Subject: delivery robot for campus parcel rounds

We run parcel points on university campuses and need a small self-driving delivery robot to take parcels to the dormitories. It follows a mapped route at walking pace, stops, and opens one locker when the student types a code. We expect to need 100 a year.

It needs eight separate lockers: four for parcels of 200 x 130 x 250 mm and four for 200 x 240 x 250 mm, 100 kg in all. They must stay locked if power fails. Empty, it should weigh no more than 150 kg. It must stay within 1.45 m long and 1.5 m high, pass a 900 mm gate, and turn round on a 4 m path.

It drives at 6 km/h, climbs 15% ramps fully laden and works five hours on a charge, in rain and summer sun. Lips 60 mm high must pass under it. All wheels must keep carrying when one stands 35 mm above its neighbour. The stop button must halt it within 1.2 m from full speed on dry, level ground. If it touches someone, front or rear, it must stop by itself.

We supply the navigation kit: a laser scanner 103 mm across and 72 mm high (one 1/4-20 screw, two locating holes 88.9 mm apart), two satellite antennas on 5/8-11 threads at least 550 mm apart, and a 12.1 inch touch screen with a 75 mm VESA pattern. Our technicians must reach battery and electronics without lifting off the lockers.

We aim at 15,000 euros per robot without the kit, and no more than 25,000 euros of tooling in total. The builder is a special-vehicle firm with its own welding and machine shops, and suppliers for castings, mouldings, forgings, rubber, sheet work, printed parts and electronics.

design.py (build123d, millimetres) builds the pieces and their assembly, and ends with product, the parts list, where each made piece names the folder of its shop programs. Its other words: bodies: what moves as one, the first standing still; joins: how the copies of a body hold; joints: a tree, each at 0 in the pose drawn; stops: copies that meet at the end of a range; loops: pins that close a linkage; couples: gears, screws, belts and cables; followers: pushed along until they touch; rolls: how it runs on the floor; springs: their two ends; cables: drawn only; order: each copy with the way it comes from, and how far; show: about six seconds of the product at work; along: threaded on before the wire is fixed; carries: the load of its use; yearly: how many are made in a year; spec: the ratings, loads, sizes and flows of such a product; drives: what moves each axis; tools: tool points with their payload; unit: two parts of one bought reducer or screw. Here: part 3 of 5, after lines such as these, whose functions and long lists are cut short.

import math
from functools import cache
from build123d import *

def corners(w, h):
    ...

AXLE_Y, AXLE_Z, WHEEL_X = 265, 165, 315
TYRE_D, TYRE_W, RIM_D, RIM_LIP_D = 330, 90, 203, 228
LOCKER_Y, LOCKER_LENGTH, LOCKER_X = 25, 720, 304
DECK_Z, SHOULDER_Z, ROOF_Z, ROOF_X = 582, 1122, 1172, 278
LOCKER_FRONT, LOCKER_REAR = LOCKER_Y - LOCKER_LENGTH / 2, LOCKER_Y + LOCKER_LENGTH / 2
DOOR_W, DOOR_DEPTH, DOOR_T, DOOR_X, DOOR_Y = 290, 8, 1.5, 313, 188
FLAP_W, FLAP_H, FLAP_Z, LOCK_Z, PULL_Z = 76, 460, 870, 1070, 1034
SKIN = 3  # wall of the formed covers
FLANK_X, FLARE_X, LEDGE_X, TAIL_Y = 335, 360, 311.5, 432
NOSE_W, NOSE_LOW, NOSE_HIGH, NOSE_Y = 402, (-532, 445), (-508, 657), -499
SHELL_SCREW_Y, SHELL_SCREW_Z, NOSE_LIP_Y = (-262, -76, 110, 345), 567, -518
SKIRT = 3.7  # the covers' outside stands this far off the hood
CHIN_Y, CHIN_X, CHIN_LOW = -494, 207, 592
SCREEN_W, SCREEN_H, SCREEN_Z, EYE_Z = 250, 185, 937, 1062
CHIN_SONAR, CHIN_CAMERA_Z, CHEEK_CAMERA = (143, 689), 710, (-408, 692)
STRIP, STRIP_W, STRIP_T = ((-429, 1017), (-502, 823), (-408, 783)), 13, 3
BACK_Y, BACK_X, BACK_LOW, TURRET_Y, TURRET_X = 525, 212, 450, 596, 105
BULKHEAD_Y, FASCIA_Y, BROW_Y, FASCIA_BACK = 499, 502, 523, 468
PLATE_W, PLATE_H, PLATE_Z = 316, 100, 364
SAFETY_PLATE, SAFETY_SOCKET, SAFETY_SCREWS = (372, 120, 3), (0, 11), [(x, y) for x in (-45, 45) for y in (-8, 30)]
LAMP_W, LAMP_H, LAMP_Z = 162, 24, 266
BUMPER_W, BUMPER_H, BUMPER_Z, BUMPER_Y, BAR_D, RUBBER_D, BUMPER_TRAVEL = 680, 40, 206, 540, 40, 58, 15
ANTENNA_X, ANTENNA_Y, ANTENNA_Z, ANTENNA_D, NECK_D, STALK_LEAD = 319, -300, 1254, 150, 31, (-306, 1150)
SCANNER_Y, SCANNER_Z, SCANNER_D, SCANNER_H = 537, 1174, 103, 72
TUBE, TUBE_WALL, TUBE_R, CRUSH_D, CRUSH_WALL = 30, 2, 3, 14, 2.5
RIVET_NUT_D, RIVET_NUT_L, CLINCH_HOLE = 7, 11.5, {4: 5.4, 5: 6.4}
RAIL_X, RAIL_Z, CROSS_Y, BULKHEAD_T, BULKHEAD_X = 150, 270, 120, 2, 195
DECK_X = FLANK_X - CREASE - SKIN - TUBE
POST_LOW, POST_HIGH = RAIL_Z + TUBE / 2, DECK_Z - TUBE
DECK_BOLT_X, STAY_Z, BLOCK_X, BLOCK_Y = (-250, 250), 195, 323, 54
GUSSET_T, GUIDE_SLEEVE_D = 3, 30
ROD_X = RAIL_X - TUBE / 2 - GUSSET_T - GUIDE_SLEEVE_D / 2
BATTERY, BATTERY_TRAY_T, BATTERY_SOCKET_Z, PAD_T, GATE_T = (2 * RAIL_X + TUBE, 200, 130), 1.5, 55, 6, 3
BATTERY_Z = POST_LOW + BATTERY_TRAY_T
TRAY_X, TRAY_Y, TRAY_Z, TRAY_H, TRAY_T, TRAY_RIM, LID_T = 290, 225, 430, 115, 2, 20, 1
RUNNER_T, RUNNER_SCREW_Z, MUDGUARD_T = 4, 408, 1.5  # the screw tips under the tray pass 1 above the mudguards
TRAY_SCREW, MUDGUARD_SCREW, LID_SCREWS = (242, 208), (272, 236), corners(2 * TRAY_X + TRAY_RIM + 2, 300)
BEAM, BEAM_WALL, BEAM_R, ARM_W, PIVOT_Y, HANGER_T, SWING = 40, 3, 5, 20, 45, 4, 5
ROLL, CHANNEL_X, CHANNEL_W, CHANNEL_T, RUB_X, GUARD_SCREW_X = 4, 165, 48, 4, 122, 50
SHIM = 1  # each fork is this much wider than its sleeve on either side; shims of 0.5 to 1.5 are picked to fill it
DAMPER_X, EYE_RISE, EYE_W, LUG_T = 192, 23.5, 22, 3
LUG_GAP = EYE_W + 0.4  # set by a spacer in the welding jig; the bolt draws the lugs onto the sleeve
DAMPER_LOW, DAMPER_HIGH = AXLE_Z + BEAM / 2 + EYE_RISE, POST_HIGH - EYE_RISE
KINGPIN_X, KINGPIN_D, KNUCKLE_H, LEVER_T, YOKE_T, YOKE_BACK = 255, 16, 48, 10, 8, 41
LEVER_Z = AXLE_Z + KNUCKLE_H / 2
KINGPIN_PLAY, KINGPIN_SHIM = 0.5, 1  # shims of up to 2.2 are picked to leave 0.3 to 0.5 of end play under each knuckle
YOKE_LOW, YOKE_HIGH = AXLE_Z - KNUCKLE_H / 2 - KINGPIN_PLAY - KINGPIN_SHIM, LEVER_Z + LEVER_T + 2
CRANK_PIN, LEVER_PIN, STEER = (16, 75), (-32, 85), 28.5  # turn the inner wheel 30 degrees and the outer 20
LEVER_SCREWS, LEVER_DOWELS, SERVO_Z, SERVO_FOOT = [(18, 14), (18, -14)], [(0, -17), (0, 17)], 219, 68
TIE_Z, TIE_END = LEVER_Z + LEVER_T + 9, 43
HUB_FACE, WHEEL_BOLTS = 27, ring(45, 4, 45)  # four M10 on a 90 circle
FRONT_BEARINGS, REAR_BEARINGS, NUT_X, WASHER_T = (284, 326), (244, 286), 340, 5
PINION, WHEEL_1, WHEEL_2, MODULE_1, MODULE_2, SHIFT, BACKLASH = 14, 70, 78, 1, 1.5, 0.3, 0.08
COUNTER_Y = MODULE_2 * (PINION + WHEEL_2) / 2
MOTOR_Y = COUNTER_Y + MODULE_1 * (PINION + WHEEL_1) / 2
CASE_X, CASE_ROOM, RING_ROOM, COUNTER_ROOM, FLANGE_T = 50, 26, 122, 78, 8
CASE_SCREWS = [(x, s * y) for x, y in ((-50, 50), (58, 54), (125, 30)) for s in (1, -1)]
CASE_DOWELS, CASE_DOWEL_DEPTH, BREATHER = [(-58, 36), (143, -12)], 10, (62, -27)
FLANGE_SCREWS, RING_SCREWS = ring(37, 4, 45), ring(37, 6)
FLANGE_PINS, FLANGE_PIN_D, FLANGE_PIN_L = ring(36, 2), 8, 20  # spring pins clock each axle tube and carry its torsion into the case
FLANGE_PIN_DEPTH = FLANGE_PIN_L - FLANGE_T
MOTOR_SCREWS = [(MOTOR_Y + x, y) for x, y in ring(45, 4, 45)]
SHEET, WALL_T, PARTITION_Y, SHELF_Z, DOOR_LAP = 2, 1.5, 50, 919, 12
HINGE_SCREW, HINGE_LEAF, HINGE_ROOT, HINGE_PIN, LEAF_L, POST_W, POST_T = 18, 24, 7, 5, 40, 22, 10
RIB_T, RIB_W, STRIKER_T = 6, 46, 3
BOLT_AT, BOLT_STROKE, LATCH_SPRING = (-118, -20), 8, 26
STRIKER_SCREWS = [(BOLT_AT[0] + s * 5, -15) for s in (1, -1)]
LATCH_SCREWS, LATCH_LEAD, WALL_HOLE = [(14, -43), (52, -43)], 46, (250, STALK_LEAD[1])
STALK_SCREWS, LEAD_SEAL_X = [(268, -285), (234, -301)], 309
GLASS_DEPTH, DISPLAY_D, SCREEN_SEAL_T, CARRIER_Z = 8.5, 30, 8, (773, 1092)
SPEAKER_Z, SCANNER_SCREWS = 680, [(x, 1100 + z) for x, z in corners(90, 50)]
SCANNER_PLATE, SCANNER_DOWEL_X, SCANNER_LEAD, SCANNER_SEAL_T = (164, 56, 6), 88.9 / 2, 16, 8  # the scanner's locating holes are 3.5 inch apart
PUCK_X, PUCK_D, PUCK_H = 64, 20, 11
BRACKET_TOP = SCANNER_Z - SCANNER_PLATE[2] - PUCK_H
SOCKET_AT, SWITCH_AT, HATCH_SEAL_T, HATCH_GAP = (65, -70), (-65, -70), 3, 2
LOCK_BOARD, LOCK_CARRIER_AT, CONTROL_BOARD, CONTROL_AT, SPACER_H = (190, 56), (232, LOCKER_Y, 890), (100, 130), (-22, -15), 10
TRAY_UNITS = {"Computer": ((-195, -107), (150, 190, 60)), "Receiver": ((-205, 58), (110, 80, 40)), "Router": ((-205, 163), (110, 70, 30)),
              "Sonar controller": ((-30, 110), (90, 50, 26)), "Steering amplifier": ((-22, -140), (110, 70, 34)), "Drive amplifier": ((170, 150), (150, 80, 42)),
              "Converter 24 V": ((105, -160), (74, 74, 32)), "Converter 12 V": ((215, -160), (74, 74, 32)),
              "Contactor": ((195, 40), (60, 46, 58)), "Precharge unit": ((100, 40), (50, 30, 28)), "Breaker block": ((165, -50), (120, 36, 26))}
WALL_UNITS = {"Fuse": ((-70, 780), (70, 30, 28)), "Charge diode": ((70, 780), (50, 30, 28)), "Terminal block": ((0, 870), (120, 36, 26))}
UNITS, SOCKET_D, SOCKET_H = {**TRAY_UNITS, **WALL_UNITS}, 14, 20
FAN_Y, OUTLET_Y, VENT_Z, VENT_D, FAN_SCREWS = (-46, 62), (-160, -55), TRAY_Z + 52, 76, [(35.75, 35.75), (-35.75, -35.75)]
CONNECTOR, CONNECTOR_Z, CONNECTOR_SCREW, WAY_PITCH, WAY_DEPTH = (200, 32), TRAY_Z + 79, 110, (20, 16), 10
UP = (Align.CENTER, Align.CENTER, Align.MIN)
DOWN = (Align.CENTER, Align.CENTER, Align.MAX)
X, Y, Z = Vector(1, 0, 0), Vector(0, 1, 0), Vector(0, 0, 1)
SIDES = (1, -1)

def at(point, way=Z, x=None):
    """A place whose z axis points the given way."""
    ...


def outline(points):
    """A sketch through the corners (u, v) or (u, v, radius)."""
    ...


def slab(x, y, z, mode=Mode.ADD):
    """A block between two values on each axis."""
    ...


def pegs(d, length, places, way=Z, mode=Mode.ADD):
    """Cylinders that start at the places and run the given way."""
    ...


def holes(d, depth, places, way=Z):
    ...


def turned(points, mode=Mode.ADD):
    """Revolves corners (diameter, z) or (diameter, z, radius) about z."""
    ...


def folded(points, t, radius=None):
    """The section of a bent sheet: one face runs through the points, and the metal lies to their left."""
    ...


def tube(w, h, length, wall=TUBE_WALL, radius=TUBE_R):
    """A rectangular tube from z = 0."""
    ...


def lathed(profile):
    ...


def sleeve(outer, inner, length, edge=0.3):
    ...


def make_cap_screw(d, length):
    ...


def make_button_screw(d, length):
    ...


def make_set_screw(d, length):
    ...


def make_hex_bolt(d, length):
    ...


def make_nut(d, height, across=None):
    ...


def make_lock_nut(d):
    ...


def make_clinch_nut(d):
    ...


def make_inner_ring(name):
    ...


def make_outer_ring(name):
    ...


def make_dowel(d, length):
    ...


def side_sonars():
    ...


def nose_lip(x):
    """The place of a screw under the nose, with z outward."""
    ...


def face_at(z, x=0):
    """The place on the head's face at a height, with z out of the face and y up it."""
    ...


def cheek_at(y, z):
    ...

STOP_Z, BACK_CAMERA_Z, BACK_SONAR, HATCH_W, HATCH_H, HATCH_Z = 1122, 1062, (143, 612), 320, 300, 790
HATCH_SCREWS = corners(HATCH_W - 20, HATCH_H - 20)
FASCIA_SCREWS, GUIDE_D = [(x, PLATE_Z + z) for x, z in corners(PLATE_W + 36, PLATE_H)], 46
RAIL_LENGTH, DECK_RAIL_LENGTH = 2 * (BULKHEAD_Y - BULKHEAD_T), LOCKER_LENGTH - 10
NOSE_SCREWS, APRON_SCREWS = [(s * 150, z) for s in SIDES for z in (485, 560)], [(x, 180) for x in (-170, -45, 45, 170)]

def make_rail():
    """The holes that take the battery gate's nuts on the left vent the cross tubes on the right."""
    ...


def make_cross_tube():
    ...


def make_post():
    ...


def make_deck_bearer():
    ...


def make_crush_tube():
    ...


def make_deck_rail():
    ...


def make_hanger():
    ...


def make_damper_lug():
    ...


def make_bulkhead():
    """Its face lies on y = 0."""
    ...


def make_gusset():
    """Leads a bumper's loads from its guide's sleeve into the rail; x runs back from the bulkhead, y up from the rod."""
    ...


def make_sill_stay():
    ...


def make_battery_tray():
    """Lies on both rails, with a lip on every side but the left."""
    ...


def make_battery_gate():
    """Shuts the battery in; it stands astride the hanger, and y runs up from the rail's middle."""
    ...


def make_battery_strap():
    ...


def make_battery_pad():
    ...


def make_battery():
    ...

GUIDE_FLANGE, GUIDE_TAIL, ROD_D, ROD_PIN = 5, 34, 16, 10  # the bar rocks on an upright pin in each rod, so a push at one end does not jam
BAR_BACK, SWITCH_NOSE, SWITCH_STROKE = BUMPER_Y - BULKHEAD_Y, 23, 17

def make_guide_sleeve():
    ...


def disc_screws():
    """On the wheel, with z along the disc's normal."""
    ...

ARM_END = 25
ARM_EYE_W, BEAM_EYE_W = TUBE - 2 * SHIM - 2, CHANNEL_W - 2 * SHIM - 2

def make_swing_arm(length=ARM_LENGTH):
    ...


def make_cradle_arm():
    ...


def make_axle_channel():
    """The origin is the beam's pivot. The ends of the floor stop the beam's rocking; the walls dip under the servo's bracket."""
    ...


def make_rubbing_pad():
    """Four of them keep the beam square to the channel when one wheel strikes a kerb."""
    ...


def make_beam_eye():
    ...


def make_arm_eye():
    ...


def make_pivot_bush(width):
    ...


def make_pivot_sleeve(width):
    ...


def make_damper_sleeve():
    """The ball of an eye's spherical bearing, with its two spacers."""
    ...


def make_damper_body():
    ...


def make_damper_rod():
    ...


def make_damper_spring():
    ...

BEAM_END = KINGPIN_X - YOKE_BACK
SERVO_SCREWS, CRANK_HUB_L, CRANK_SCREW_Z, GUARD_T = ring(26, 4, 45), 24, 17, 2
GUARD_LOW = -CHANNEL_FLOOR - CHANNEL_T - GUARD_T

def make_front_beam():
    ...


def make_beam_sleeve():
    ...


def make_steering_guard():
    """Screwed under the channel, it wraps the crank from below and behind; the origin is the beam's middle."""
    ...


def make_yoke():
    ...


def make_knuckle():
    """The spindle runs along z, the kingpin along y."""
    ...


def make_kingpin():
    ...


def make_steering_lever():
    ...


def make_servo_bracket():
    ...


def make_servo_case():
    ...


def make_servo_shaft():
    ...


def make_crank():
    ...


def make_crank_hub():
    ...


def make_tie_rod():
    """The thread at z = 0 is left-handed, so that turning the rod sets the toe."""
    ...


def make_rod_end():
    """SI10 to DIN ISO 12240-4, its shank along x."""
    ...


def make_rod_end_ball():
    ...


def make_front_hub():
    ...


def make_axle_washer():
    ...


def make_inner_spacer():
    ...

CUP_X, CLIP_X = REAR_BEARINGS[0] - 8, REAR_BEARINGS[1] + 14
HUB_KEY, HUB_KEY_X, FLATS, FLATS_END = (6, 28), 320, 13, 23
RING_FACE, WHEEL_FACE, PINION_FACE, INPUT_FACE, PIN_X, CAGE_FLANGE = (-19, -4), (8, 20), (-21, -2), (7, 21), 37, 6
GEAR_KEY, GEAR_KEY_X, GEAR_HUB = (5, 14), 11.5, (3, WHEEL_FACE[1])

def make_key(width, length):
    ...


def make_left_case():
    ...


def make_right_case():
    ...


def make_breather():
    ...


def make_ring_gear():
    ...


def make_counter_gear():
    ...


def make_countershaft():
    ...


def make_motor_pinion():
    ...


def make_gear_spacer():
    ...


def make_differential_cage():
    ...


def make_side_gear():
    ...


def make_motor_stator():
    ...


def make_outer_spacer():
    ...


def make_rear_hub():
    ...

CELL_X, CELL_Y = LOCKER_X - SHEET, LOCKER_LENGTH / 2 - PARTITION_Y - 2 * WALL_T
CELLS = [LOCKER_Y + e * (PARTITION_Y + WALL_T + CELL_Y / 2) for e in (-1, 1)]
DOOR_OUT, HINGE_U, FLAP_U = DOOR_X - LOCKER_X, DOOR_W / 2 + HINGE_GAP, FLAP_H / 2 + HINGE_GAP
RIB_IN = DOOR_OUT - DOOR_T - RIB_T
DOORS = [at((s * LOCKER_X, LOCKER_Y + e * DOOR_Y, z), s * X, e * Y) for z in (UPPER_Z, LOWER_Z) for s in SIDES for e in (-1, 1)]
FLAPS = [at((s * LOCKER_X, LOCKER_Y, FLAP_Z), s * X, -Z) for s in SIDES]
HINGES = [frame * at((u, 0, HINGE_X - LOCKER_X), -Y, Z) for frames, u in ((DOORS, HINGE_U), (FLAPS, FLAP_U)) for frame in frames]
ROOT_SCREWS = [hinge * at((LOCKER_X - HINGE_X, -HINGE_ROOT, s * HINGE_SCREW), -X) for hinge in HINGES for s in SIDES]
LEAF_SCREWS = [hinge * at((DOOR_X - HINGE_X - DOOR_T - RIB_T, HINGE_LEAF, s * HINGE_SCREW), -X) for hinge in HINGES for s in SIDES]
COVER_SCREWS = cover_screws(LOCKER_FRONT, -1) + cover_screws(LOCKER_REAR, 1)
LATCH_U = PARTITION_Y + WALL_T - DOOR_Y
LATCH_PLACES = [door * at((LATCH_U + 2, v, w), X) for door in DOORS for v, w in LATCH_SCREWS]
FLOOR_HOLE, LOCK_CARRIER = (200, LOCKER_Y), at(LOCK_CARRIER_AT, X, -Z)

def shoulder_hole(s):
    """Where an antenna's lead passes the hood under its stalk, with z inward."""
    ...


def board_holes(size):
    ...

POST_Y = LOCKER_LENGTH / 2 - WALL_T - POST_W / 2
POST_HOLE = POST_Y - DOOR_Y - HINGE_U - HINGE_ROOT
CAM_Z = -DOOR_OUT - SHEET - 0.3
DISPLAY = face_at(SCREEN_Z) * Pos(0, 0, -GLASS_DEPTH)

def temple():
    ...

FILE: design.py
def make_safety_plate():
    """Lies on the front fascia; the scanner's socket and screw heads stand in the fascia's opening."""
    w, h, t = SAFETY_PLATE
    with BuildPart() as plate:
        with BuildSketch():
            RectangleRounded(w, h, 4)
        extrude(amount=t)
        holes(5.5, t, [(*p, 0) for p in corners(PLATE_W + 36, PLATE_H) + SAFETY_SCREWS])
        holes(26, t, [(*SAFETY_SOCKET, 0)])
    return plate.part


def make_safety_scanner():
    """Hangs with its window down; z = 0 is its back, and y points up."""
    with BuildPart() as scanner:
        slab((-56, 56), (-18, 68), (0, 108))
        pegs(100, 52, [(0, -16, 56)], -Y)  # window
        pegs(20, 12, [(*SAFETY_SOCKET, 0)], -Z)  # socket
        holes(5, 9, [(*p, 0) for p in SAFETY_SCREWS])
    return scanner.part


def make_number_plate():
    with BuildPart() as plate:
        with BuildSketch():
            RectangleRounded(PLATE_W, PLATE_H, 4)
        extrude(amount=2)
    return plate.part


def make_lamp():
    with BuildPart() as lamp:
        with BuildSketch():
            RectangleRounded(LAMP_W, LAMP_H, 3)
        extrude(amount=8)
        fillet(lamp.edges().group_by(Axis.Z)[-1], 2)
        pegs(9.8, 8, [(0, 0, 0)], -Z)
    return lamp.part


# ---------------------------------------------------------------- blocks bonded into the shells
def make_sill_block():
    with BuildPart() as block:
        slab((315, FLARE_X - SKIN - 0.1), (-7, 7), (0, 16))
        holes(3.4, 13, [(BLOCK_X, 0, 0)])
    return block.part


def make_hatch_block():
    """Its neck stands through the cover, and stops the hatch when the seal is squeezed by a third."""
    neck = -SKIN - HATCH_GAP
    with BuildPart() as block:
        turned([(3.4, neck), (9, neck), (9, 0), (20, 0), (20, 3), (12, 11), (3.4, 11)])
    return block.part


def nose_depth(z):
    """From the bulkhead to the inside of the nose."""
    slope = (NOSE_HIGH[0] - NOSE_LOW[0]) / (NOSE_HIGH[1] - NOSE_LOW[1])
    return NOSE_Y - NOSE_LOW[0] - (z - NOSE_LOW[1]) * slope - SKIN - 0.1


def make_nose_block():
    low, high, foot = NOSE_SCREWS[0][1], NOSE_SCREWS[1][1], NOSE_LOW[1]
    lip = Plane(Pos(0, -NOSE_Y, 0) * nose_lip(0)).offset(-SKIN - 0.05)
    with BuildPart() as block:
        side = [(0, foot), (0, high + 10), (-nose_depth(high + 10), high + 10), (-nose_depth(foot + 9), foot + 9), (7 - nose_depth(foot), foot)]
        extrude(Plane.YZ * outline(side), 9, both=True)
        split(bisect_by=lip, keep=Keep.BOTTOM)
        holes(3.4, 12, [(0, 0, low), (0, 0, high)], -Y)
        holes(3.4, 12, [lip.origin], -lip.z_dir)
    return block.part


# ---------------------------------------------------------------- electrics
def unit_screws(name):
    (x, y), (w, length, _) = UNITS[name]
    return [(x + u, y + v) for u, v in (corners(w + 14, length - 30) if length > 100 else [(s * (w / 2 + 7), 0) for s in SIDES])]


def make_unit(name):
    """A bought box on a flange, with cooling ribs on top and its sockets at the front and the rear."""
    (x, y), (w, length, h) = UNITS[name]
    with BuildPart() as unit:
        Box(w + 26, length, 3, align=UP)
        Box(w, length, h, align=UP)
        with Locations((0, 0, h)):
            with GridLocations(9, 0, int(w / 9) - 1, 1):
                Box(4, length, 5, align=DOWN, mode=Mode.SUBTRACT)
        slab((-w / 2 + 4, w / 2 - 4), (-length / 2 - SOCKET_D, length / 2 + SOCKET_D), (4, SOCKET_H))
        holes(4.5, 3, [(u - x, v - y, 0) for u, v in unit_screws(name)])
    return unit.part


def vents(s, places):
    return [at((s * TRAY_X, y, VENT_Z), s * X, s * Y) for y in places]


FANS, OUTLETS, CONNECTORS = vents(1, FAN_Y), vents(-1, OUTLET_Y), [at((0, e * TRAY_Y, CONNECTOR_Z), e * Y, X) for e in (-1, 1)]
CONNECTOR_SCREWS = [place * Pos(s * CONNECTOR_SCREW, 0, 0) for place in CONNECTORS for s in SIDES]
FAN_FIXINGS = [fan * Pos(u, v, 0) for fan in FANS for u, v in FAN_SCREWS]


def make_electronics_tray():
    """A deep pan with a rim at either end; the sealant that closes its corners is not drawn"""
    x, y, low, top = TRAY_X, TRAY_Y, TRAY_Z, TRAY_Z + TRAY_H
    relief, seam = 2.5 * TRAY_T, TRAY_T + 0.3
    foot = low + relief
    with BuildPart() as tray:
        for plane, half, across in ((Plane.XZ, x, y), (Plane.YZ, y, x)):
            extrude(plane * folded([(-half, foot), (-half, low), (half, low), (half, foot)], TRAY_T), across - relief, both=True)
        # Above the bend reliefs the walls close up to each other
        for s in SIDES:
            end = [(s * x, foot), (s * x, top - TRAY_T), (s * (x + TRAY_RIM), top - TRAY_T)]
            extrude(Plane.XZ * folded(end[::s], TRAY_T), y - seam, both=True)
            slab((seam - x, x - seam), (s * (y - TRAY_T), s * y), (foot, top))
        holes(CLINCH_HOLE[4], TRAY_T, [(*p, low) for name in TRAY_UNITS for p in unit_screws(name)] + [(*p, top - TRAY_T) for p in LID_SCREWS])
        holes(CLINCH_HOLE[5], TRAY_T, [(*p, low) for p in corners(2 * TRAY_SCREW[0], 2 * TRAY_SCREW[1])])
        holes(4.2, TRAY_T, [(CONTROL_AT[0] + u, CONTROL_AT[1] + v, low) for u, v in board_holes(CONTROL_BOARD)])
        for d, places in ((VENT_D, FANS + OUTLETS), (5.2, FAN_FIXINGS), (CLINCH_HOLE[4], CONNECTOR_SCREWS)):
            with Locations(*places):
                Cylinder(d / 2, TRAY_T, align=DOWN, mode=Mode.SUBTRACT)
        with BuildSketch(*CONNECTORS):
            RectangleRounded(CONNECTOR[0] + 0.6, CONNECTOR[1] + 0.6, 3)
        extrude(amount=-TRAY_T, mode=Mode.SUBTRACT)
    return tray.part


def make_tray_lid():
    """Its skirts hang over the tray's long walls."""
    y = TRAY_Y + LID_T
    with BuildPart() as lid:
        extrude(Plane.YZ * folded([(-y, -13), (-y, 0), (y, 0), (y, -13)], LID_T), TRAY_X + TRAY_RIM, both=True)
        holes(4.5, LID_T, [(*p, 0) for p in LID_SCREWS])
    return lid.part


def make_tray_runner():
    """The tray slides on z = 0, along the lip; the two tabs go on the posts, and the ears carry the mudguards."""
    inner, edge, post = TRAY_SCREW[1] - 15, TRAY_Y - RUNNER_T, AXLE_Y - TUBE / 2
    with BuildPart() as runner:
        slab((-TRAY_X, TRAY_X), (inner, edge), (-RUNNER_T, 0))
        extrude(Plane.YZ * folded([(TRAY_Y + 1, 15), (TRAY_Y + 1, 0), (inner, 0)], RUNNER_T), RAIL_X - 25, both=True)
        for s in SIDES:
            extrude(Plane.YZ.offset(s * RAIL_X) * folded([(post, -33), (post, 0), (inner, 0)], RUNNER_T), TUBE / 2, both=True)
            slab((s * (2 * MUDGUARD_SCREW[0] - TRAY_X), s * TRAY_X), (inner, MUDGUARD_SCREW[1] + 11), (-RUNNER_T, 0))
            holes(5.5, RUNNER_T, [(s * RAIL_X, post, RUNNER_SCREW_Z - TRAY_Z)], -Y)
            for d, (x, y) in ((7, TRAY_SCREW), (CLINCH_HOLE[5], MUDGUARD_SCREW)):
                holes(d, RUNNER_T, [(s * x, y, 0)], -Z)
    return runner.part


def make_mudguard():
    """Roofs both wheel houses of one side, from the dampers out to the shell."""
    inner, outer, end = DAMPER_X + 28, FLANK_X - SKIN - 2, AXLE_Y + TYRE_D / 2
    half = [(inner, end), (outer - 36, end, 5), (outer, end - 90, 20)]
    with BuildPart() as guard:
        extrude(Plane.XZ * folded([(outer, 0), (inner, 0), (inner, -35)], MUDGUARD_T), end, both=True)
        extrude(outline(half + [(x, -y, *r) for x, y, *r in half[::-1]]), 40, both=True, mode=Mode.INTERSECT)
        slab((inner, inner + 5), (-CROSS_Y, CROSS_Y), (-40, 0), Mode.SUBTRACT)  # the battery passes here
        for d, (x, y) in ((6, TRAY_SCREW), (5.5, MUDGUARD_SCREW)):
            holes(d, MUDGUARD_T, [(x, s * y, 0) for s in SIDES], -Z)
    return guard.part


def make_tray_connector():
    """z = 0 is the outside of the wall; each of its ways is keyed to one lead's plug."""
    with BuildPart() as connector:
        with BuildSketch():
            RectangleRounded(2 * CONNECTOR_SCREW + 16, CONNECTOR[1] + 12, 5)
        extrude(amount=3)
        with BuildSketch():
            RectangleRounded(*CONNECTOR, 3)
        extrude(amount=-WAY_DEPTH)
        with GridLocations(*WAY_PITCH, 10, 2):
            Cylinder(7, WAY_DEPTH, align=UP)
        holes(4.5, 3, [(s * CONNECTOR_SCREW, 0, 0) for s in SIDES])
    return connector.part


def make_vent_cover():
    """y points up, and the louvres shed water outward."""
    with BuildPart() as cover:
        tube(92, 92, 12, 4, 6)
        with GridLocations(0, 10, 1, 8):
            with Locations((0, 0, 8)):
                Box(86, 1.2, 9, rotation=(50, 0, 0))
    return cover.part


def make_radio_antenna():
    with BuildPart() as antenna:
        with BuildSketch():
            RectangleRounded(22, 110, 5)
        extrude(amount=5)
    return antenna.part


def make_grommet(hole, groove, bead=0):
    seat = 1.025 * hole
    tail = [(hole - 4, -groove - 2), (hole - 1, -groove - 2), (hole + 2 * bead, -groove)] if bead else [(hole - 4, -groove)]
    return lathed([*tail, (seat, -groove), (seat, 0), (hole + 4, 0), (hole + 4, 1.5, 1), (hole - 4, 1.5, 0.4)])


def bare_board(size):
    with BuildPart() as board:
        Box(*size, 1.6, align=UP)
        holes(3.2, 1.6, [(*p, 0) for p in board_holes(size)])
    return board.part


def make_lock_board():
    return bare_board(LOCK_BOARD)


def make_control_board():
    return bare_board(CONTROL_BOARD)


def make_hatch():
    with BuildPart() as hatch:
        with BuildSketch():
            RectangleRounded(HATCH_W, HATCH_H, 12)
            with Locations(SOCKET_AT, SWITCH_AT):  # 22 mm cut-outs with the keyway of IEC 60947-5-1
                Circle(22.3 / 2, mode=Mode.SUBTRACT)
                Rectangle(3.2, 13, align=(Align.CENTER, Align.MIN), mode=Mode.SUBTRACT)
        extrude(amount=2)
        holes(4.5, 2, [(*p, 0) for p in HATCH_SCREWS])
    return hatch.part


def make_hatch_seal():
    with BuildPart() as seal:
        with BuildSketch():
            RectangleRounded(HATCH_W, HATCH_H, 12)
            RectangleRounded(HATCH_W - 44, HATCH_H - 44, 12, mode=Mode.SUBTRACT)
        extrude(amount=-HATCH_SEAL_T)
        holes(9.5, HATCH_SEAL_T, [(*p, 0) for p in HATCH_SCREWS], -Z)
    return seal.part


def make_fan():
    with BuildPart() as fan:
        with BuildSketch():
            RectangleRounded(80, 80, 4)
            Circle(38, mode=Mode.SUBTRACT)
            Circle(16)
            with PolarLocations(27, 7):
                Rectangle(25, 9, rotation=25)
        extrude(amount=-25)
        holes(4.3, 25, [(*p, 0) for p in corners(71.5, 71.5)], -Z)
    return fan.part


def panel_part(*front, keyed=True):
    """A fitting for a 22 mm hole with its profile in front of the panel; a ring nut holds it, and a nose keeps it from turning."""
    with BuildPart() as part:
        turned([(0, -38), (20, -38), (20, -12), (22, -12), (22, 0), (30, 0), *front])
        if keyed:
            slab((-1.5, 1.5), (10, 12.7), (-1.8, 0))
    return part.part


def make_stop_button():
    return panel_part((30, 8), (20, 8), (20, 16), (40, 16), (40, 27, 7), (0, 28), keyed=False)


def make_charge_socket():
    return panel_part((30, 10, 2), (0, 10))


def make_main_switch():
    with BuildPart() as switch:
        add(panel_part((30, 8, 2), (0, 8)))
        slab((-4, 4), (-18, 18), (8, 22))
    return switch.part


def make_speaker():
    with BuildPart() as speaker:
        slab((-63, 63), (-12, 12), (0, 3))
        turned([(0, 0), (88, 0), (88, 42, 3), (74, 42), (30, 30), (0, 34)])
        holes(4.5, 3, [(s * 55, 0, 0) for s in SIDES])
    return speaker.part


# ---------------------------------------------------------------- where the copies lie
HOME, HALF_TURN, OVER = Location(), Rot(0, 0, 180), Rot(180, 0, 0)
ENDS = [HOME, HALF_TURN]  # front, rear
FOUR = [(s, e) for e in (-1, 1) for s in SIDES]  # front left, front right, rear left, rear right
WHEELS = [at((s * WHEEL_X, e * AXLE_Y, AXLE_Z), s * X, Y) for s, e in FOUR]
AXLES = [at((0, e * AXLE_Y, AXLE_Z), s * X, Y) for s, e in FOUR]
LEFT, RIGHT = AXLES[2:]
COUNTER, MOTOR = LEFT * Pos(COUNTER_Y, 0, 0) * Rot(0, 0, 180 / PINION), LEFT * Pos(MOTOR_Y, 0, 0)
PIVOTS = [at((s * RAIL_X, e * PIVOT_Y, AXLE_Z), s * X) for s, e in FOUR]
DAMPERS = [Pos(s * DAMPER_X, e * AXLE_Y, DAMPER_LOW) for s, e in FOUR]
DAMPER_PINS = [at((s * DAMPER_X, e * AXLE_Y, z), way * s * X) for z, way in ((DAMPER_LOW, -1), (DAMPER_HIGH, 1)) for s, e in FOUR]
KINGPINS = [Pos(s * KINGPIN_X, -AXLE_Y, 0) for s in SIDES]
STEERING, ROLL_PIVOT = Pos(0, -AXLE_Y, 0), at((0, -AXLE_Y, AXLE_Z), -Y)
TIES = [[Vector(s * x, y - AXLE_Y, TIE_Z) for x, y in (CRANK_PIN, (KINGPIN_X + LEVER_PIN[0], LEVER_PIN[1]))] for s in SIDES]
ROD_ENDS = [at(a, Z, (b - a).normalized()) for tie in TIES for a, b in (tie, tie[::-1])]
GUIDES = [end * at((s * ROD_X, -BULKHEAD_Y, BUMPER_Z), -Y, X) for end in ENDS for s in SIDES]
BAR_Y = BUMPER_Y + BAR_D / 2
HATCH, STOP = at((0, BACK_Y + HATCH_GAP, HATCH_Z), Y, -X), at((0, TURRET_Y, STOP_Z), Y)
LOCKS = [flap * Pos(FLAP_Z - LOCK_Z, 0, DOOR_OUT) for flap in FLAPS]
PULLS = [flap * Pos(FLAP_Z - PULL_Z, 0, DOOR_OUT) for flap in FLAPS]
FACE_IN = Pos(0, 0, DOOR_OUT) * OVER
BOARDS = [(Pos(*CONTROL_AT, TRAY_Z), CONTROL_BOARD), (LOCK_CARRIER, LOCK_BOARD)]
TRAY_TOP, ROOF_IN = TRAY_Z + TRAY_T, ROOF_Z - SHEET
MOUNTS = {**dict.fromkeys(TRAY_UNITS, Pos(0, 0, TRAY_TOP)), **dict.fromkeys(WALL_UNITS, at((0, LOCKER_REAR, 0), Y, -X))}
TRAY_UNIT_SCREWS, WALL_UNIT_SCREWS = ([MOUNTS[name] * Pos(*p) for name in names for p in unit_screws(name)] for names in (TRAY_UNITS, WALL_UNITS))
DECK_BOLTS = [(x, e * AXLE_Y) for e in (-1, 1) for x in DECK_BOLT_X]
RUNNER_NUTS = [at((s * RAIL_X, e * (AXLE_Y - TUBE / 2), RUNNER_SCREW_Z), -e * Y) for s, e in FOUR]
SHELL_NUTS = [at((s * (DECK_X + TUBE), y, SHELL_SCREW_Z), s * X) for s in SIDES for y in SHELL_SCREW_Y]
GATE_NUTS = [at((RAIL_X + TUBE / 2, e * CROSS_Y, RAIL_Z), X) for e in (-1, 1)]
FASCIA_NUTS = [end * at((x, -BULKHEAD_Y, z), -Y) for end in ENDS for x, z in FASCIA_SCREWS]
APRON_NUTS = [at((x, BULKHEAD_T - BULKHEAD_Y, z), Y) for x, z in APRON_SCREWS]
WALL_SCREWS = [at((s * 35, LOCKER_FRONT, z), -Y) for s in SIDES for z in CARRIER_Z] + [at((x, LOCKER_REAR, z), Y) for x, z in SCANNER_SCREWS]


def up(places, z, over=False):
    """The places moved along their own z, and turned over if asked."""
    return [place * Pos(0, 0, z) * (OVER if over else HOME) for place in places]


def mirrored(place):
    """The place on the robot's right that matches one on its left."""
    plane = Plane(place)
    return at(*[(-v.X, v.Y, v.Z) for v in (plane.origin, plane.z_dir, plane.x_dir)])

@cache
def places():
    return {
        "Rail": [at((s * RAIL_X, -RAIL_LENGTH / 2, RAIL_Z), Y, X) for s in SIDES],
        "Cross tube": [at((TUBE / 2 - RAIL_X, e * CROSS_Y, RAIL_Z), X, Y) for e in (-1, 1)],
        "Post": [at((s * RAIL_X, e * AXLE_Y, POST_LOW), Z, -e * X) for s, e in FOUR],
        "Deck bearer": [at((-DECK_X, e * AXLE_Y, DECK_Z - TUBE / 2), X, Y) for e in (-1, 1)],
        "Crush tube": [Pos(x, y, POST_HIGH) for x, y in DECK_BOLTS],
        "Deck rail": [at((s * (DECK_X + TUBE / 2), LOCKER_Y - DECK_RAIL_LENGTH / 2, DECK_Z - TUBE / 2), Y, s * X) for s in SIDES],
        "Hanger": [at((s * RAIL_X + t * TUBE / 2, 0, AXLE_Z), t * X, t * Y) for s in SIDES for t in (s, -s)],
        "Damper lug": [at((s * DAMPER_X + t * LUG_GAP / 2, e * AXLE_Y, z), t * X, -way * Z)
                       for z, way in ((DAMPER_LOW, -1), (DAMPER_HIGH, 1)) for s, e in FOUR for t in (way * s, -way * s)],
        "Bulkhead": [end * Pos(0, -BULKHEAD_Y, 0) for end in ENDS],
        "Gusset": [end * at((s * (RAIL_X - TUBE / 2 - GUSSET_T / 2) - GUSSET_T / 2, BULKHEAD_T - BULKHEAD_Y, BUMPER_Z), X, Y) for end in ENDS for s in SIDES],
        "Sill stay": up(ENDS, STAY_Z),
        "Battery tray": [Pos(0, 0, POST_LOW)],
        "Battery": [Pos(0, 0, BATTERY_Z)],
        "Battery pad": [Pos(0, 0, BATTERY_Z + BATTERY[2] - 2)],
        "Battery strap": [Pos(0, 0, POST_LOW)],
        "Battery gate": [at((RAIL_X + TUBE / 2, 0, RAIL_Z), X, Y)], "Battery bolt": up(GATE_NUTS, GATE_T),
        **{name: [at((s * RAIL_X, e * (PIVOT_Y - ARM_END), AXLE_Z), e * Y, X) for s in SIDES] for name, e in (("Cradle arm", -1), ("Swing arm", 1))},
        "Axle channel": up([STEERING], AXLE_Z), "Beam eye": [ROLL_PIVOT], "Roll bush": [ROLL_PIVOT], "Roll sleeve": [ROLL_PIVOT],
        "Roll bolt": up([ROLL_PIVOT], CHANNEL_W / 2 + CHANNEL_T), "Roll nut": up([ROLL_PIVOT], -CHANNEL_W / 2 - CHANNEL_T, True),
        "Rubbing pad": [STEERING * at((s * RUB_X, e * CHANNEL_W / 2, AXLE_Z), -e * Y) for s, e in FOUR],
        "Pivot shim": [pivot * Pos(0, 0, z) for pivots, w in ((PIVOTS, TUBE), ([ROLL_PIVOT], CHANNEL_W)) for pivot in pivots for z in (-w / 2, w / 2 - SHIM)],
        "Arm eye": PIVOTS, "Pivot bush": PIVOTS, "Pivot sleeve": PIVOTS,
        "Pivot bolt": up(PIVOTS, TUBE / 2 + HANGER_T),
        "Pivot nut": up(PIVOTS, -TUBE / 2 - HANGER_T, True),
        "Damper body": DAMPERS, "Damper rod": DAMPERS, "Damper spring": DAMPERS,
        "Damper sleeve": DAMPER_PINS,
        "Damper bolt": up(DAMPER_PINS, LUG_GAP / 2 + LUG_T),
        "Damper nut": up(DAMPER_PINS, -LUG_GAP / 2 - LUG_T, True),
        "Front beam": [at((-BEAM_END, -AXLE_Y, AXLE_Z), X, Y)],
        "Yoke": [pin * Pos(0, 0, AXLE_Z) * turn for pin, turn in zip(KINGPINS, ENDS)],
        "Knuckle": [at((s * KINGPIN_X, -AXLE_Y, AXLE_Z), s * X, s * Y) for s in SIDES],
        "Kingpin bush": up(KINGPINS, LEVER_Z - KNUCKLE_H) + up(KINGPINS, LEVER_Z - 15),
        "Thrust washer": up(KINGPINS, LEVER_Z + LEVER_T),
        "Kingpin shim": up(KINGPINS, YOKE_LOW),
        "Kingpin": up(KINGPINS, YOKE_HIGH + YOKE_T),
        "Kingpin washer": up(KINGPINS, YOKE_LOW - YOKE_T, True),
        "Kingpin nut": up(KINGPINS, YOKE_LOW - YOKE_T - 2.5, True),
        "Steering lever": [KINGPINS[0] * Pos(0, 0, LEVER_Z), KINGPINS[1] * at((0, 0, LEVER_Z + LEVER_T), -Z, -X)],
        "Lever screw": [pin * Pos(s * x, y, LEVER_Z + LEVER_T) for pin, s in zip(KINGPINS, SIDES) for x, y in LEVER_SCREWS],
        "Lever dowel": [pin * Pos(x, y, LEVER_Z - 8) for pin in KINGPINS for x, y in LEVER_DOWELS],
        "Servo bracket": up([STEERING], AXLE_Z + BEAM / 2),
        "Servo case": up([STEERING * HALF_TURN], SERVO_Z), "Servo shaft": up([STEERING], SERVO_Z),
        "Servo screw": [STEERING * at((x, y, SERVO_Z - 4), -Z) for x, y in SERVO_SCREWS],
        "Servo bolt": [STEERING * Pos(s * SERVO_FOOT, 0, AXLE_Z + BEAM / 2 + 4) for s in SIDES],
        "Guard screw": (screws := [STEERING * at((s * GUARD_SCREW_X, 0, AXLE_Z + GUARD_LOW), -Z) for s in SIDES]),
        "Guard nut": up(screws, -GUARD_T - CHANNEL_T, True),
        "Beam sleeve": [STEERING * Pos(s * SERVO_FOOT, 0, AXLE_Z - BEAM / 2) for s in SIDES], "Steering guard": up([STEERING], AXLE_Z),
        "Crank": up([STEERING], LEVER_Z), "Crank hub": up([STEERING], LEVER_Z),
        "Crank screw": [STEERING * at((0, -15, LEVER_Z + CRANK_SCREW_Z), -Y)],
        "Left-hand end": ROD_ENDS[::2], "Left-hand ball": ROD_ENDS[::2], "Rod end": ROD_ENDS[1::2], "Rod end ball": ROD_ENDS[1::2],
        "Tie rod": [end * at((TIE_END - 14, 0, 0), X, Y) for end in ROD_ENDS[::2]],
        "Left-hand nut": (nuts := [end * at((TIE_END, 0, 0), X, Y) for end in ROD_ENDS])[::2], "Tie nut": nuts[1::2],
        "Ball washer": up(ROD_ENDS, -9), "Ball bolt": up(ROD_ENDS, 7), "Ball nut": up(ROD_ENDS, -9 - LEVER_T, True),
        "Front hub": WHEELS[:2], "Rear hub": WHEELS[2:],
        "Wheel bearing inner": (bearings := [axle * Pos(0, 0, x) for k, axle in enumerate(AXLES) for x in (FRONT_BEARINGS, REAR_BEARINGS)[k // 2]]),
        "Wheel bearing outer": bearings,
        "Inner spacer": up(bearings[::2], 14), "Outer spacer": up(bearings[4::2], 14),
        "Axle washer": up(AXLES, NUT_X), "Axle nut": up(AXLES, NUT_X + WASHER_T),
        "Left case": [LEFT], "Right case": [RIGHT],
        "Case dowel": [LEFT * Pos(x, y, -8) for x, y in CASE_DOWELS],
        "Case screw": [RIGHT * Pos(x, y, CASE_X - 12) for x, y in CASE_SCREWS],
        "Breather": [RIGHT * Pos(*BREATHER, CASE_X)],
        "Differential cage": [LEFT], "Side gear": [LEFT, RIGHT], "Ring gear": [LEFT],
        "Ring screw": [LEFT * at((x, y, RING_FACE[0]), -Z) for x, y in RING_SCREWS],
        "Cage bearing inner": up([LEFT, RIGHT], CASE_ROOM), "Cage bearing outer": up([LEFT, RIGHT], CASE_ROOM),
        "Shaft seal": up([LEFT, RIGHT], CASE_ROOM + 13),
        "Countershaft": [COUNTER], "Counter gear": [COUNTER], "Gear spacer": [COUNTER],
        "Gear key": [COUNTER * Pos(4.5, 0, GEAR_KEY_X)],
        "Counter bearing inner": (bearings := [side * Pos(COUNTER_Y, 0, CASE_ROOM) for side in (LEFT, RIGHT)]), "Counter bearing outer": bearings,
        "Motor pinion": [MOTOR], "Pinion pin": [MOTOR * at((-9, 0, PIN_X), X)],
        **{name: up([MOTOR], CASE_X) for name in ("Motor stator", "Motor rotor", "Motor brake", "Motor encoder")},
        "Motor screw": [LEFT * Pos(x, y, CASE_X + 8) for x, y in MOTOR_SCREWS],
        "Axle flange": [LEFT, RIGHT], "Axle tube": up([LEFT, RIGHT], CASE_X + FLANGE_T), "Bearing cup": [LEFT, RIGHT],
        "Flange screw": [side * Pos(x, y, CASE_X + FLANGE_T) for side in (LEFT, RIGHT) for x, y in FLANGE_SCREWS],
        "Flange pin": [side * Pos(x, y, CASE_X - FLANGE_PIN_DEPTH) for side in (LEFT, RIGHT) for x, y in FLANGE_PINS],
        "Half shaft": [LEFT, RIGHT], "Circlip": up([LEFT, RIGHT], CLIP_X),
        "Hub key": [side * Pos(6.5, 0, HUB_KEY_X) for side in (LEFT, RIGHT)],
        "Tyre": WHEELS, "Rim": WHEELS, "Wheel disc": WHEELS,
        "Wheel bolt": [wheel * Pos(x, y, HUB_FACE + 4) for wheel in WHEELS for x, y in WHEEL_BOLTS],
        "Disc screw": [wheel * place for wheel in WHEELS for place in disc_screws()],
        "Guide sleeve": GUIDES, "Bumper guide": GUIDES, "Bumper rod": GUIDES, "Bumper spring": up(GUIDES, GUIDE_FLANGE),
        "Bumper bar": [end * at((2 - BUMPER_W / 2, -BAR_Y, BUMPER_Z), X, Z) for end in ENDS],
        "Bumper nose": [end * at((-BUMPER_W / 2, -BUMPER_Y - BAR_D, BUMPER_Z), X, Z) for end in ENDS],
        "Tube plug": [end * at((s * (BUMPER_W / 2 - 2), -BAR_Y, BUMPER_Z), s * X, Z) for end in ENDS for s in SIDES],
        "Bumper pin": [guide * at((0, -BUMPER_H / 2, BAR_BACK + ROD_PIN), Y) for guide in GUIDES],
        "Bumper switch": (switches := [end * at((0, -BULKHEAD_Y, BUMPER_Z), -Y, X) for end in ENDS]),
        "Switch plunger": switches, "Switch nut": switches + up(switches, -BULKHEAD_T, True),
        "Apron": [HOME], "Apron screw": up(APRON_NUTS, 2),
        "Fascia": ENDS, "Fascia screw": up(FASCIA_NUTS[:4], SKIN + SAFETY_PLATE[2]) + up(FASCIA_NUTS[4:], SKIN),
        "Safety plate": [safety := at((0, -FASCIA_Y, PLATE_Z), -Y, X)], "Safety scanner": up([safety], SAFETY_PLATE[2]),
        "Safety screw": [safety * at((*p, 0), -Z) for p in SAFETY_SCREWS],
        "Number plate": [at((0, FASCIA_Y, PLATE_Z), Y, -X)],
        "Front lamp": [at((0, -BROW_Y, LAMP_Z), -Y, X)], "Rear lamp": [at((0, BROW_Y, LAMP_Z), Y, X)],
        "Nose": [HOME], "Nose block": [Pos(x, NOSE_Y, 0) for x, _ in NOSE_SCREWS[::2]],
        "Nose screw": [at((x, BULKHEAD_T - BULKHEAD_Y, z), Y) for x, z in NOSE_SCREWS],
        "Lip screw": [nose_lip(x) for x, _ in NOSE_SCREWS[::2]],
        "Left shell": [HOME], "Right shell": [HOME],
        "Sill block": (blocks := [side * Pos(0, e * BLOCK_Y, STAY_Z + 3) for side in ENDS for e in SIDES]),
        "Sill screw": [block * at((BLOCK_X, 0, -3), -Z) for block in blocks],
        "Shell screw": up(SHELL_NUTS, SKIN), "Rivet nut": RUNNER_NUTS + FASCIA_NUTS + APRON_NUTS + SHELL_NUTS + GATE_NUTS,
        "Sonar": [*side_sonars(), *map(mirrored, side_sonars()), *[at((s * x, y, z), math.copysign(1, y) * Y)
                                                                 for y, (x, z) in ((CHIN_Y, CHIN_SONAR), (BACK_Y, BACK_SONAR)) for s in SIDES]],
        "Tray runner": up(ENDS[::-1], TRAY_Z), "Runner screw": up(RUNNER_NUTS, RUNNER_T), "Mudguard": up(ENDS, TRAY_Z - RUNNER_T),
        **{name: [at((s * x, e * y, TRAY_Z - RUNNER_T - MUDGUARD_T), -Z) for s, e in FOUR] for name, (x, y) in (("Mudguard screw", MUDGUARD_SCREW), ("Tray screw", TRAY_SCREW))},
        **{name: [Pos(s * x, e * y, z) for s, e in FOUR] for name, (x, y), z in (("Runner nut", MUDGUARD_SCREW, TRAY_Z), ("Tray nut", TRAY_SCREW, TRAY_TOP))},
        "Electronics tray": [HOME], "Tray lid": [Pos(0, 0, TRAY_Z + TRAY_H)],
        "Lid screw": (screws := [Pos(x, y, TRAY_Z + TRAY_H + LID_T) for x, y in LID_SCREWS]),
        "Tray connector": CONNECTORS, "Fan": up(FANS, -TRAY_T), "Fan screw": FAN_FIXINGS, "Vent cover": FANS + OUTLETS,
        **{name: [MOUNTS[name] * Pos(*place)] for name, (place, _) in UNITS.items()},
        "Unit screw": up(WALL_UNIT_SCREWS + TRAY_UNIT_SCREWS + CONNECTOR_SCREWS, 3),
        "Unit nut": up(WALL_UNIT_SCREWS, -WALL_T, True) + up(TRAY_UNIT_SCREWS + CONNECTOR_SCREWS, -TRAY_T, True), "Lid nut": up(screws, -LID_T - TRAY_T, True),
        "Standoff": (standoffs := [board * Pos(x, y, 0) for board, size in BOARDS for x, y in board_holes(size)]),
        "Board screw": up(standoffs, SPACER_H + 1.6),
        "Control board": up([BOARDS[0][0]], SPACER_H), "Lock board": up([BOARDS[1][0]], SPACER_H),
        "Lock carrier": [LOCK_CARRIER], "Large grommet": [Pos(*FLOOR_HOLE, DECK_Z + SHEET)],
        "Lamp grommet": [end * at((0, BULKHEAD_T - BULKHEAD_Y, LAMP_Z), Y) for end in ENDS],
        "Small grommet": [*[at((s * WALL_HOLE[0], LOCKER_FRONT, WALL_HOLE[1]), -Y) for s in SIDES],
                          *up([shoulder_hole(s) for s in SIDES], SHEET), at((SCANNER_LEAD, SCANNER_Y, BRACKET_TOP - 3), -Z),
                          *[frame * at((LATCH_U - WALL_T, LATCH_LEAD, BOLT_AT[1]), -X) for frame in DOORS]],
        "Hood": [HOME], "Locker floor": [Pos(0, 0, DECK_Z)],
        "Front wall": [Pos(0, LOCKER_FRONT, 0)], "Rear wall": [Pos(0, LOCKER_REAR - WALL_T, 0)],
        "Partition": [Pos(0, LOCKER_Y, 0) * turn * Pos(0, PARTITION_Y, 0) for turn in ENDS[::-1]],
        "Shelf": [Pos(0, y, SHELF_Z) * turn for y, turn in zip(CELLS, ENDS)],
        "Corner post": [at((s * (CELL_X - POST_T / 2), LOCKER_Y + e * POST_Y, DECK_Z + SHEET), Z, -e * X) for s, e in FOUR],
        "Flap bar": [at((s * (CELL_X - POST_T / 2), LOCKER_Y - PARTITION_Y, FLAP_Z - FLAP_U - HINGE_ROOT - POST_HOLE), Y, -X) for s in SIDES],
        "Divider": [at((0, y, (ROOF_Z + SHELF_Z) / 2), X, Z) for y in CELLS],
        "Lower divider": [at((0, y, (SHELF_Z + DECK_Z + SHEET) / 2), X, Z) for y in CELLS],
        "Hood nut": up(COVER_SCREWS, -SHEET, True), "Latch nut": up(LATCH_PLACES, -2 - WALL_T, True), "Wall nut": up(WALL_SCREWS, -WALL_T, True),
        "Deck bolt": [Pos(x, y, DECK_Z + SHEET) for x, y in DECK_BOLTS], "Deck nut": [at((x, y, POST_HIGH), -Z) for x, y in DECK_BOLTS],
        "Upper door": [frame * FACE_IN for frame in DOORS[:4]], "Lower door": [frame * FACE_IN for frame in DOORS[4:]],
        "Upper seal": up(DOORS[:4], DOOR_OUT - DOOR_T), "Lower seal": up(DOORS[4:], DOOR_OUT - DOOR_T),
        "Flap seal": up(FLAPS, DOOR_OUT - DOOR_T), "Door rib": up(DOORS, RIB_IN), "Flap rib": up(FLAPS, RIB_IN),
        "Striker screw": [frame * at((*p, RIB_IN - STRIKER_T), -Z) for frame in DOORS for p in STRIKER_SCREWS],
        "Striker": DOORS, "Latch case": DOORS, "Latch bolt": DOORS, "Latch screw": LATCH_PLACES,
        "Latch spring": [frame * at((BOLT_AT[0], 30, BOLT_AT[1]), Y) for frame in DOORS],
        "Hinge root": HINGES, "Hinge leaf": HINGES, "Root screw": up(ROOT_SCREWS, SHEET + POST_T), "Leaf screw": LEAF_SCREWS,
        "Flap": [frame * FACE_IN for frame in FLAPS],
        "Lock barrel": LOCKS, "Lock plug": LOCKS, "Lock cam": LOCKS,
        "Barrel nut": up(LOCKS, -DOOR_T, True), "Cam screw": up(LOCKS, CAM_Z - 2, True),
        "Flap pull": PULLS, "Pull screw": up(PULLS, -DOOR_T - RIB_T, True),
        "Left stalk": [HOME], "Right stalk": [HOME],
        "Stalk screw": [at((s * x, y, ROOF_IN), -Z) for s in SIDES for x, y in STALK_SCREWS],
        "Lead seal": [at((s * LEAD_SEAL_X, *STALK_LEAD), s * X) for s in SIDES], "Radio antenna": [at((25 - BACK_X, BACK_Y - SKIN, 1020), -Y, X)],
        "Antenna": (antennas := [Pos(s * ANTENNA_X, ANTENNA_Y, ANTENNA_Z) for s in SIDES]), "Antenna stud": up(antennas, -14),
        "Head": [HOME], "Rear cover": [HOME], "Cover screw": up(COVER_SCREWS, SKIRT - 0.25),
        "Red strip": [Location(temple()), mirrored(Location(temple())) * Pos(0, 0, STRIP_T) * OVER],
        "Display": [DISPLAY], "Display glass": [DISPLAY], "Screen seal": [DISPLAY], "Screen carrier": [HOME],
        "Display screw": [DISPLAY * at((u, v, -DISPLAY_D - 2), -Z) for u, v in corners(75, 75)],
        "Wall screw": up(WALL_SCREWS[:4], 2) + up(WALL_SCREWS[4:], 3),
        "Speaker": [speaker := at((0, LOCKER_FRONT, SPEAKER_Z), -Y, X)], "Speaker screw": (screws := [speaker * Pos(s * 55, 0, 3) for s in SIDES]),
        "Speaker nut": up(screws, -3 - WALL_T, True),
        "Face camera": [face_at(EYE_Z), cheek_at(*CHEEK_CAMERA)],
        "Wedge camera": [at((0, CHIN_Y, CHIN_CAMERA_Z), -Y, X), at((0, TURRET_Y, BACK_CAMERA_Z), Y, -X)],
        "Scanner housing": [scanner := Pos(0, SCANNER_Y, SCANNER_Z)], "Scanner window": [scanner],
        "Scanner plate": (plates := up([scanner], -SCANNER_PLATE[2])), "Scanner seal": plates, "Scanner screw": up(plates, 0, True),
        "Scanner dowel": [scanner * Pos(s * SCANNER_DOWEL_X, 0, -SCANNER_PLATE[2]) for s in SIDES], "Scanner bracket": [HOME],
        "Scanner puck": (pucks := [Pos(s * PUCK_X, SCANNER_Y, BRACKET_TOP) for s in SIDES]),
        "Plate screw": up(pucks, PUCK_H + SCANNER_PLATE[2]), "Bracket nut": up(pucks, -3, True),
        "Hatch": [HATCH], "Hatch seal": [HATCH], "Hatch screw": [HATCH * Pos(x, y, 2) for x, y in HATCH_SCREWS],
        "Hatch block": up([HATCH * Pos(x, y, 0) for x, y in HATCH_SCREWS], -HATCH_GAP - SKIN, True),
        "Charge socket": [HATCH * Pos(*SOCKET_AT, 2)], "Main switch": [HATCH * Pos(*SWITCH_AT, 2)], "Stop button": [STOP],
        "Ring nut": up([HATCH * Pos(*p, 0) for p in (SOCKET_AT, SWITCH_AT)], 0, True) + up([STOP], -SKIN, True),
    }


def copies(name, piece):
    return [place * piece for place in places()[name]]


if __name__ == "__main__":
    assembly = Compound(children=[
        *copies("Rail", make_rail()),  # Rail
        *copies("Cross tube", make_cross_tube()),  # Cross tube
        *copies("Post", make_post()),  # Post
        *copies("Deck bearer", make_deck_bearer()),  # Deck bearer
        *copies("Crush tube", make_crush_tube()),  # Crush tube
        *copies("Deck rail", make_deck_rail()),  # Deck rail
        *copies("Hanger", make_hanger()),  # Hanger
        *copies("Damper lug", make_damper_lug()),  # Damper lug
        *copies("Bulkhead", make_bulkhead()),  # Bulkhead
        *copies("Gusset", make_gusset()),  # Gusset
        *copies("Guide sleeve", make_guide_sleeve()),  # Guide sleeve
        *copies("Sill stay", make_sill_stay()),  # Sill stay
        *copies("Battery tray", make_battery_tray()),  # Battery tray
        *copies("Battery strap", make_battery_strap()),  # Battery strap
        *copies("Battery pad", make_battery_pad()),  # Battery pad
        *copies("Battery", make_battery()),  # Battery
        *copies("Battery gate", make_battery_gate()),  # Battery gate
        *copies("Battery bolt", make_button_screw(5, 16)),  # Battery bolt
        *copies("Swing arm", make_swing_arm()),  # Swing arm
        *copies("Cradle arm", make_cradle_arm()),  # Cradle arm
        *copies("Arm eye", make_arm_eye()),  # Arm eye
        *copies("Pivot bush", make_pivot_bush(ARM_EYE_W)),  # Pivot bush
        *copies("Pivot sleeve", make_pivot_sleeve(ARM_EYE_W)),  # Pivot sleeve
        *copies("Pivot bolt", make_hex_bolt(10, 50)),  # Pivot bolt
        *copies("Pivot nut", make_nut(10, 8)),  # Pivot nut
        *copies("Pivot shim", sleeve(16, 10.1, SHIM, 0.1)),  # Pivot shim
        *copies("Axle channel", make_axle_channel()),  # Axle channel
        *copies("Rubbing pad", make_rubbing_pad()),  # Rubbing pad
        *copies("Beam eye", make_beam_eye()),  # Beam eye
        *copies("Roll bush", make_pivot_bush(BEAM_EYE_W)),  # Roll bush
        *copies("Roll sleeve", make_pivot_sleeve(BEAM_EYE_W)),  # Roll sleeve
        *copies("Roll bolt", make_hex_bolt(10, 70)),  # Roll bolt
        *copies("Roll nut", make_lock_nut(10)),  # Roll nut
        *copies("Damper body", make_damper_body()),  # Damper body
        *copies("Damper rod", make_damper_rod()),  # Damper rod
        *copies("Damper spring", make_damper_spring()),  # Damper spring
        *copies("Damper sleeve", make_damper_sleeve()),  # Damper sleeve
        *copies("Damper bolt", make_hex_bolt(8, 35)),  # Damper bolt
        *copies("Damper nut", make_nut(8, 6.5)),  # Damper nut
        *copies("Front beam", make_front_beam()),  # Front beam
        *copies("Beam sleeve", make_beam_sleeve()),  # Beam sleeve
        *copies("Steering guard", make_steering_guard()),  # Steering guard
        *copies("Guard screw", make_button_screw(5, 10)),  # Guard screw
        *copies("Guard nut", make_clinch_nut(5)),  # Guard nut
        *copies("Yoke", make_yoke()),  # Yoke
        *copies("Knuckle", make_knuckle()),  # Knuckle
        *copies("Kingpin bush", sleeve(20.04, KINGPIN_D + 0.02, 15)),  # Kingpin bush
        *copies("Thrust washer", sleeve(30, KINGPIN_D + 0.3, 2)),  # Thrust washer
        *copies("Kingpin shim", sleeve(22, KINGPIN_D + 0.1, KINGPIN_SHIM, 0.1)),  # Kingpin shim
        *copies("Kingpin", make_kingpin()),  # Kingpin
        *copies("Kingpin washer", sleeve(24, 13, 2.5)),  # Kingpin washer
        *copies("Kingpin nut", make_lock_nut(12)),  # Kingpin nut
        *copies("Steering lever", make_steering_lever()),  # Steering lever
        *copies("Lever screw", make_cap_screw(6, 20)),  # Lever screw
        *copies("Lever dowel", make_dowel(6, 16)),  # Lever dowel
        *copies("Servo bracket", make_servo_bracket()),  # Servo bracket
        *copies("Servo case", make_servo_case()),  # Servo case
        *copies("Servo shaft", make_servo_shaft()),  # Servo shaft
        *copies("Servo screw", make_cap_screw(5, 12)),  # Servo screw
        *copies("Servo bolt", make_hex_bolt(8, 20)),  # Servo bolt
        *copies("Crank", make_crank()),  # Crank
        *copies("Crank hub", make_crank_hub()),  # Crank hub
        *copies("Crank screw", make_set_screw(5, 8)),  # Crank screw
        *copies("Rod end", make_rod_end()),  # Rod end
        *copies("Rod end ball", make_rod_end_ball()),  # Rod end ball
        *copies("Tie rod", make_tie_rod()),  # Tie rod
        *copies("Tie nut", make_nut(10, 5)),  # Tie nut
        *copies("Left-hand end", make_rod_end()),  # Left-hand end
        *copies("Left-hand ball", make_rod_end_ball()),  # Left-hand ball
        *copies("Left-hand nut", make_nut(10, 5)),  # Left-hand nut
        *copies("Ball washer", sleeve(20, 10.5, 2)),  # Ball washer
        *copies("Ball bolt", make_hex_bolt(10, 40)),  # Ball bolt
        *copies("Ball nut", make_lock_nut(10)),  # Ball nut
        *copies("Front hub", make_front_hub()),  # Front hub
        *copies("Rear hub", make_rear_hub()),  # Rear hub
        *copies("Wheel bearing inner", make_inner_ring("6204")),  # Wheel bearing inner
        *copies("Wheel bearing outer", make_outer_ring("6204")),  # Wheel bearing outer
        *copies("Inner spacer", make_inner_spacer()),  # Inner spacer
        *copies("Outer spacer", make_outer_spacer()),  # Outer spacer
        *copies("Axle washer", make_axle_washer()),  # Axle washer
        *copies("Axle nut", make_lock_nut(12)),  # Axle nut
        *copies("Left case", make_left_case()),  # Left case
        *copies("Right case", make_right_case()),  # Right case
        *copies("Case dowel", make_dowel(6, 16)),  # Case dowel
        *copies("Case screw", make_cap_screw(5, 50)),  # Case screw
        *copies("Breather", make_breather()),  # Breather
        *copies("Differential cage", make_differential_cage()),  # Differential cage
        *copies("Side gear", make_side_gear()),  # Side gear
        *copies("Ring gear", make_ring_gear()),  # Ring gear
        *copies("Ring screw", make_cap_screw(6, 25)),  # Ring screw
        *copies("Cage bearing inner", make_inner_ring("6005")),  # Cage bearing inner
        *copies("Cage bearing outer", make_outer_ring("6005")),  # Cage bearing outer
        *copies("Shaft seal", sleeve(30.2, 16.97, 7)),  # Shaft seal
        *copies("Countershaft", make_countershaft()),  # Countershaft
        *copies("Counter gear", make_counter_gear()),  # Counter gear
        *copies("Gear spacer", make_gear_spacer()),  # Gear spacer
        *copies("Gear key", make_key(*GEAR_KEY)),  # Gear key
        *copies("Counter bearing inner", make_inner_ring("6002")),  # Counter bearing inner
        *copies("Counter bearing outer", make_outer_ring("6002")),  # Counter bearing outer
        *copies("Motor pinion", make_motor_pinion()),  # Motor pinion
        *copies("Pinion pin", make_dowel(3, 18)),  # Pinion pin
        *copies("Motor stator", make_motor_stator()),  # Motor stator
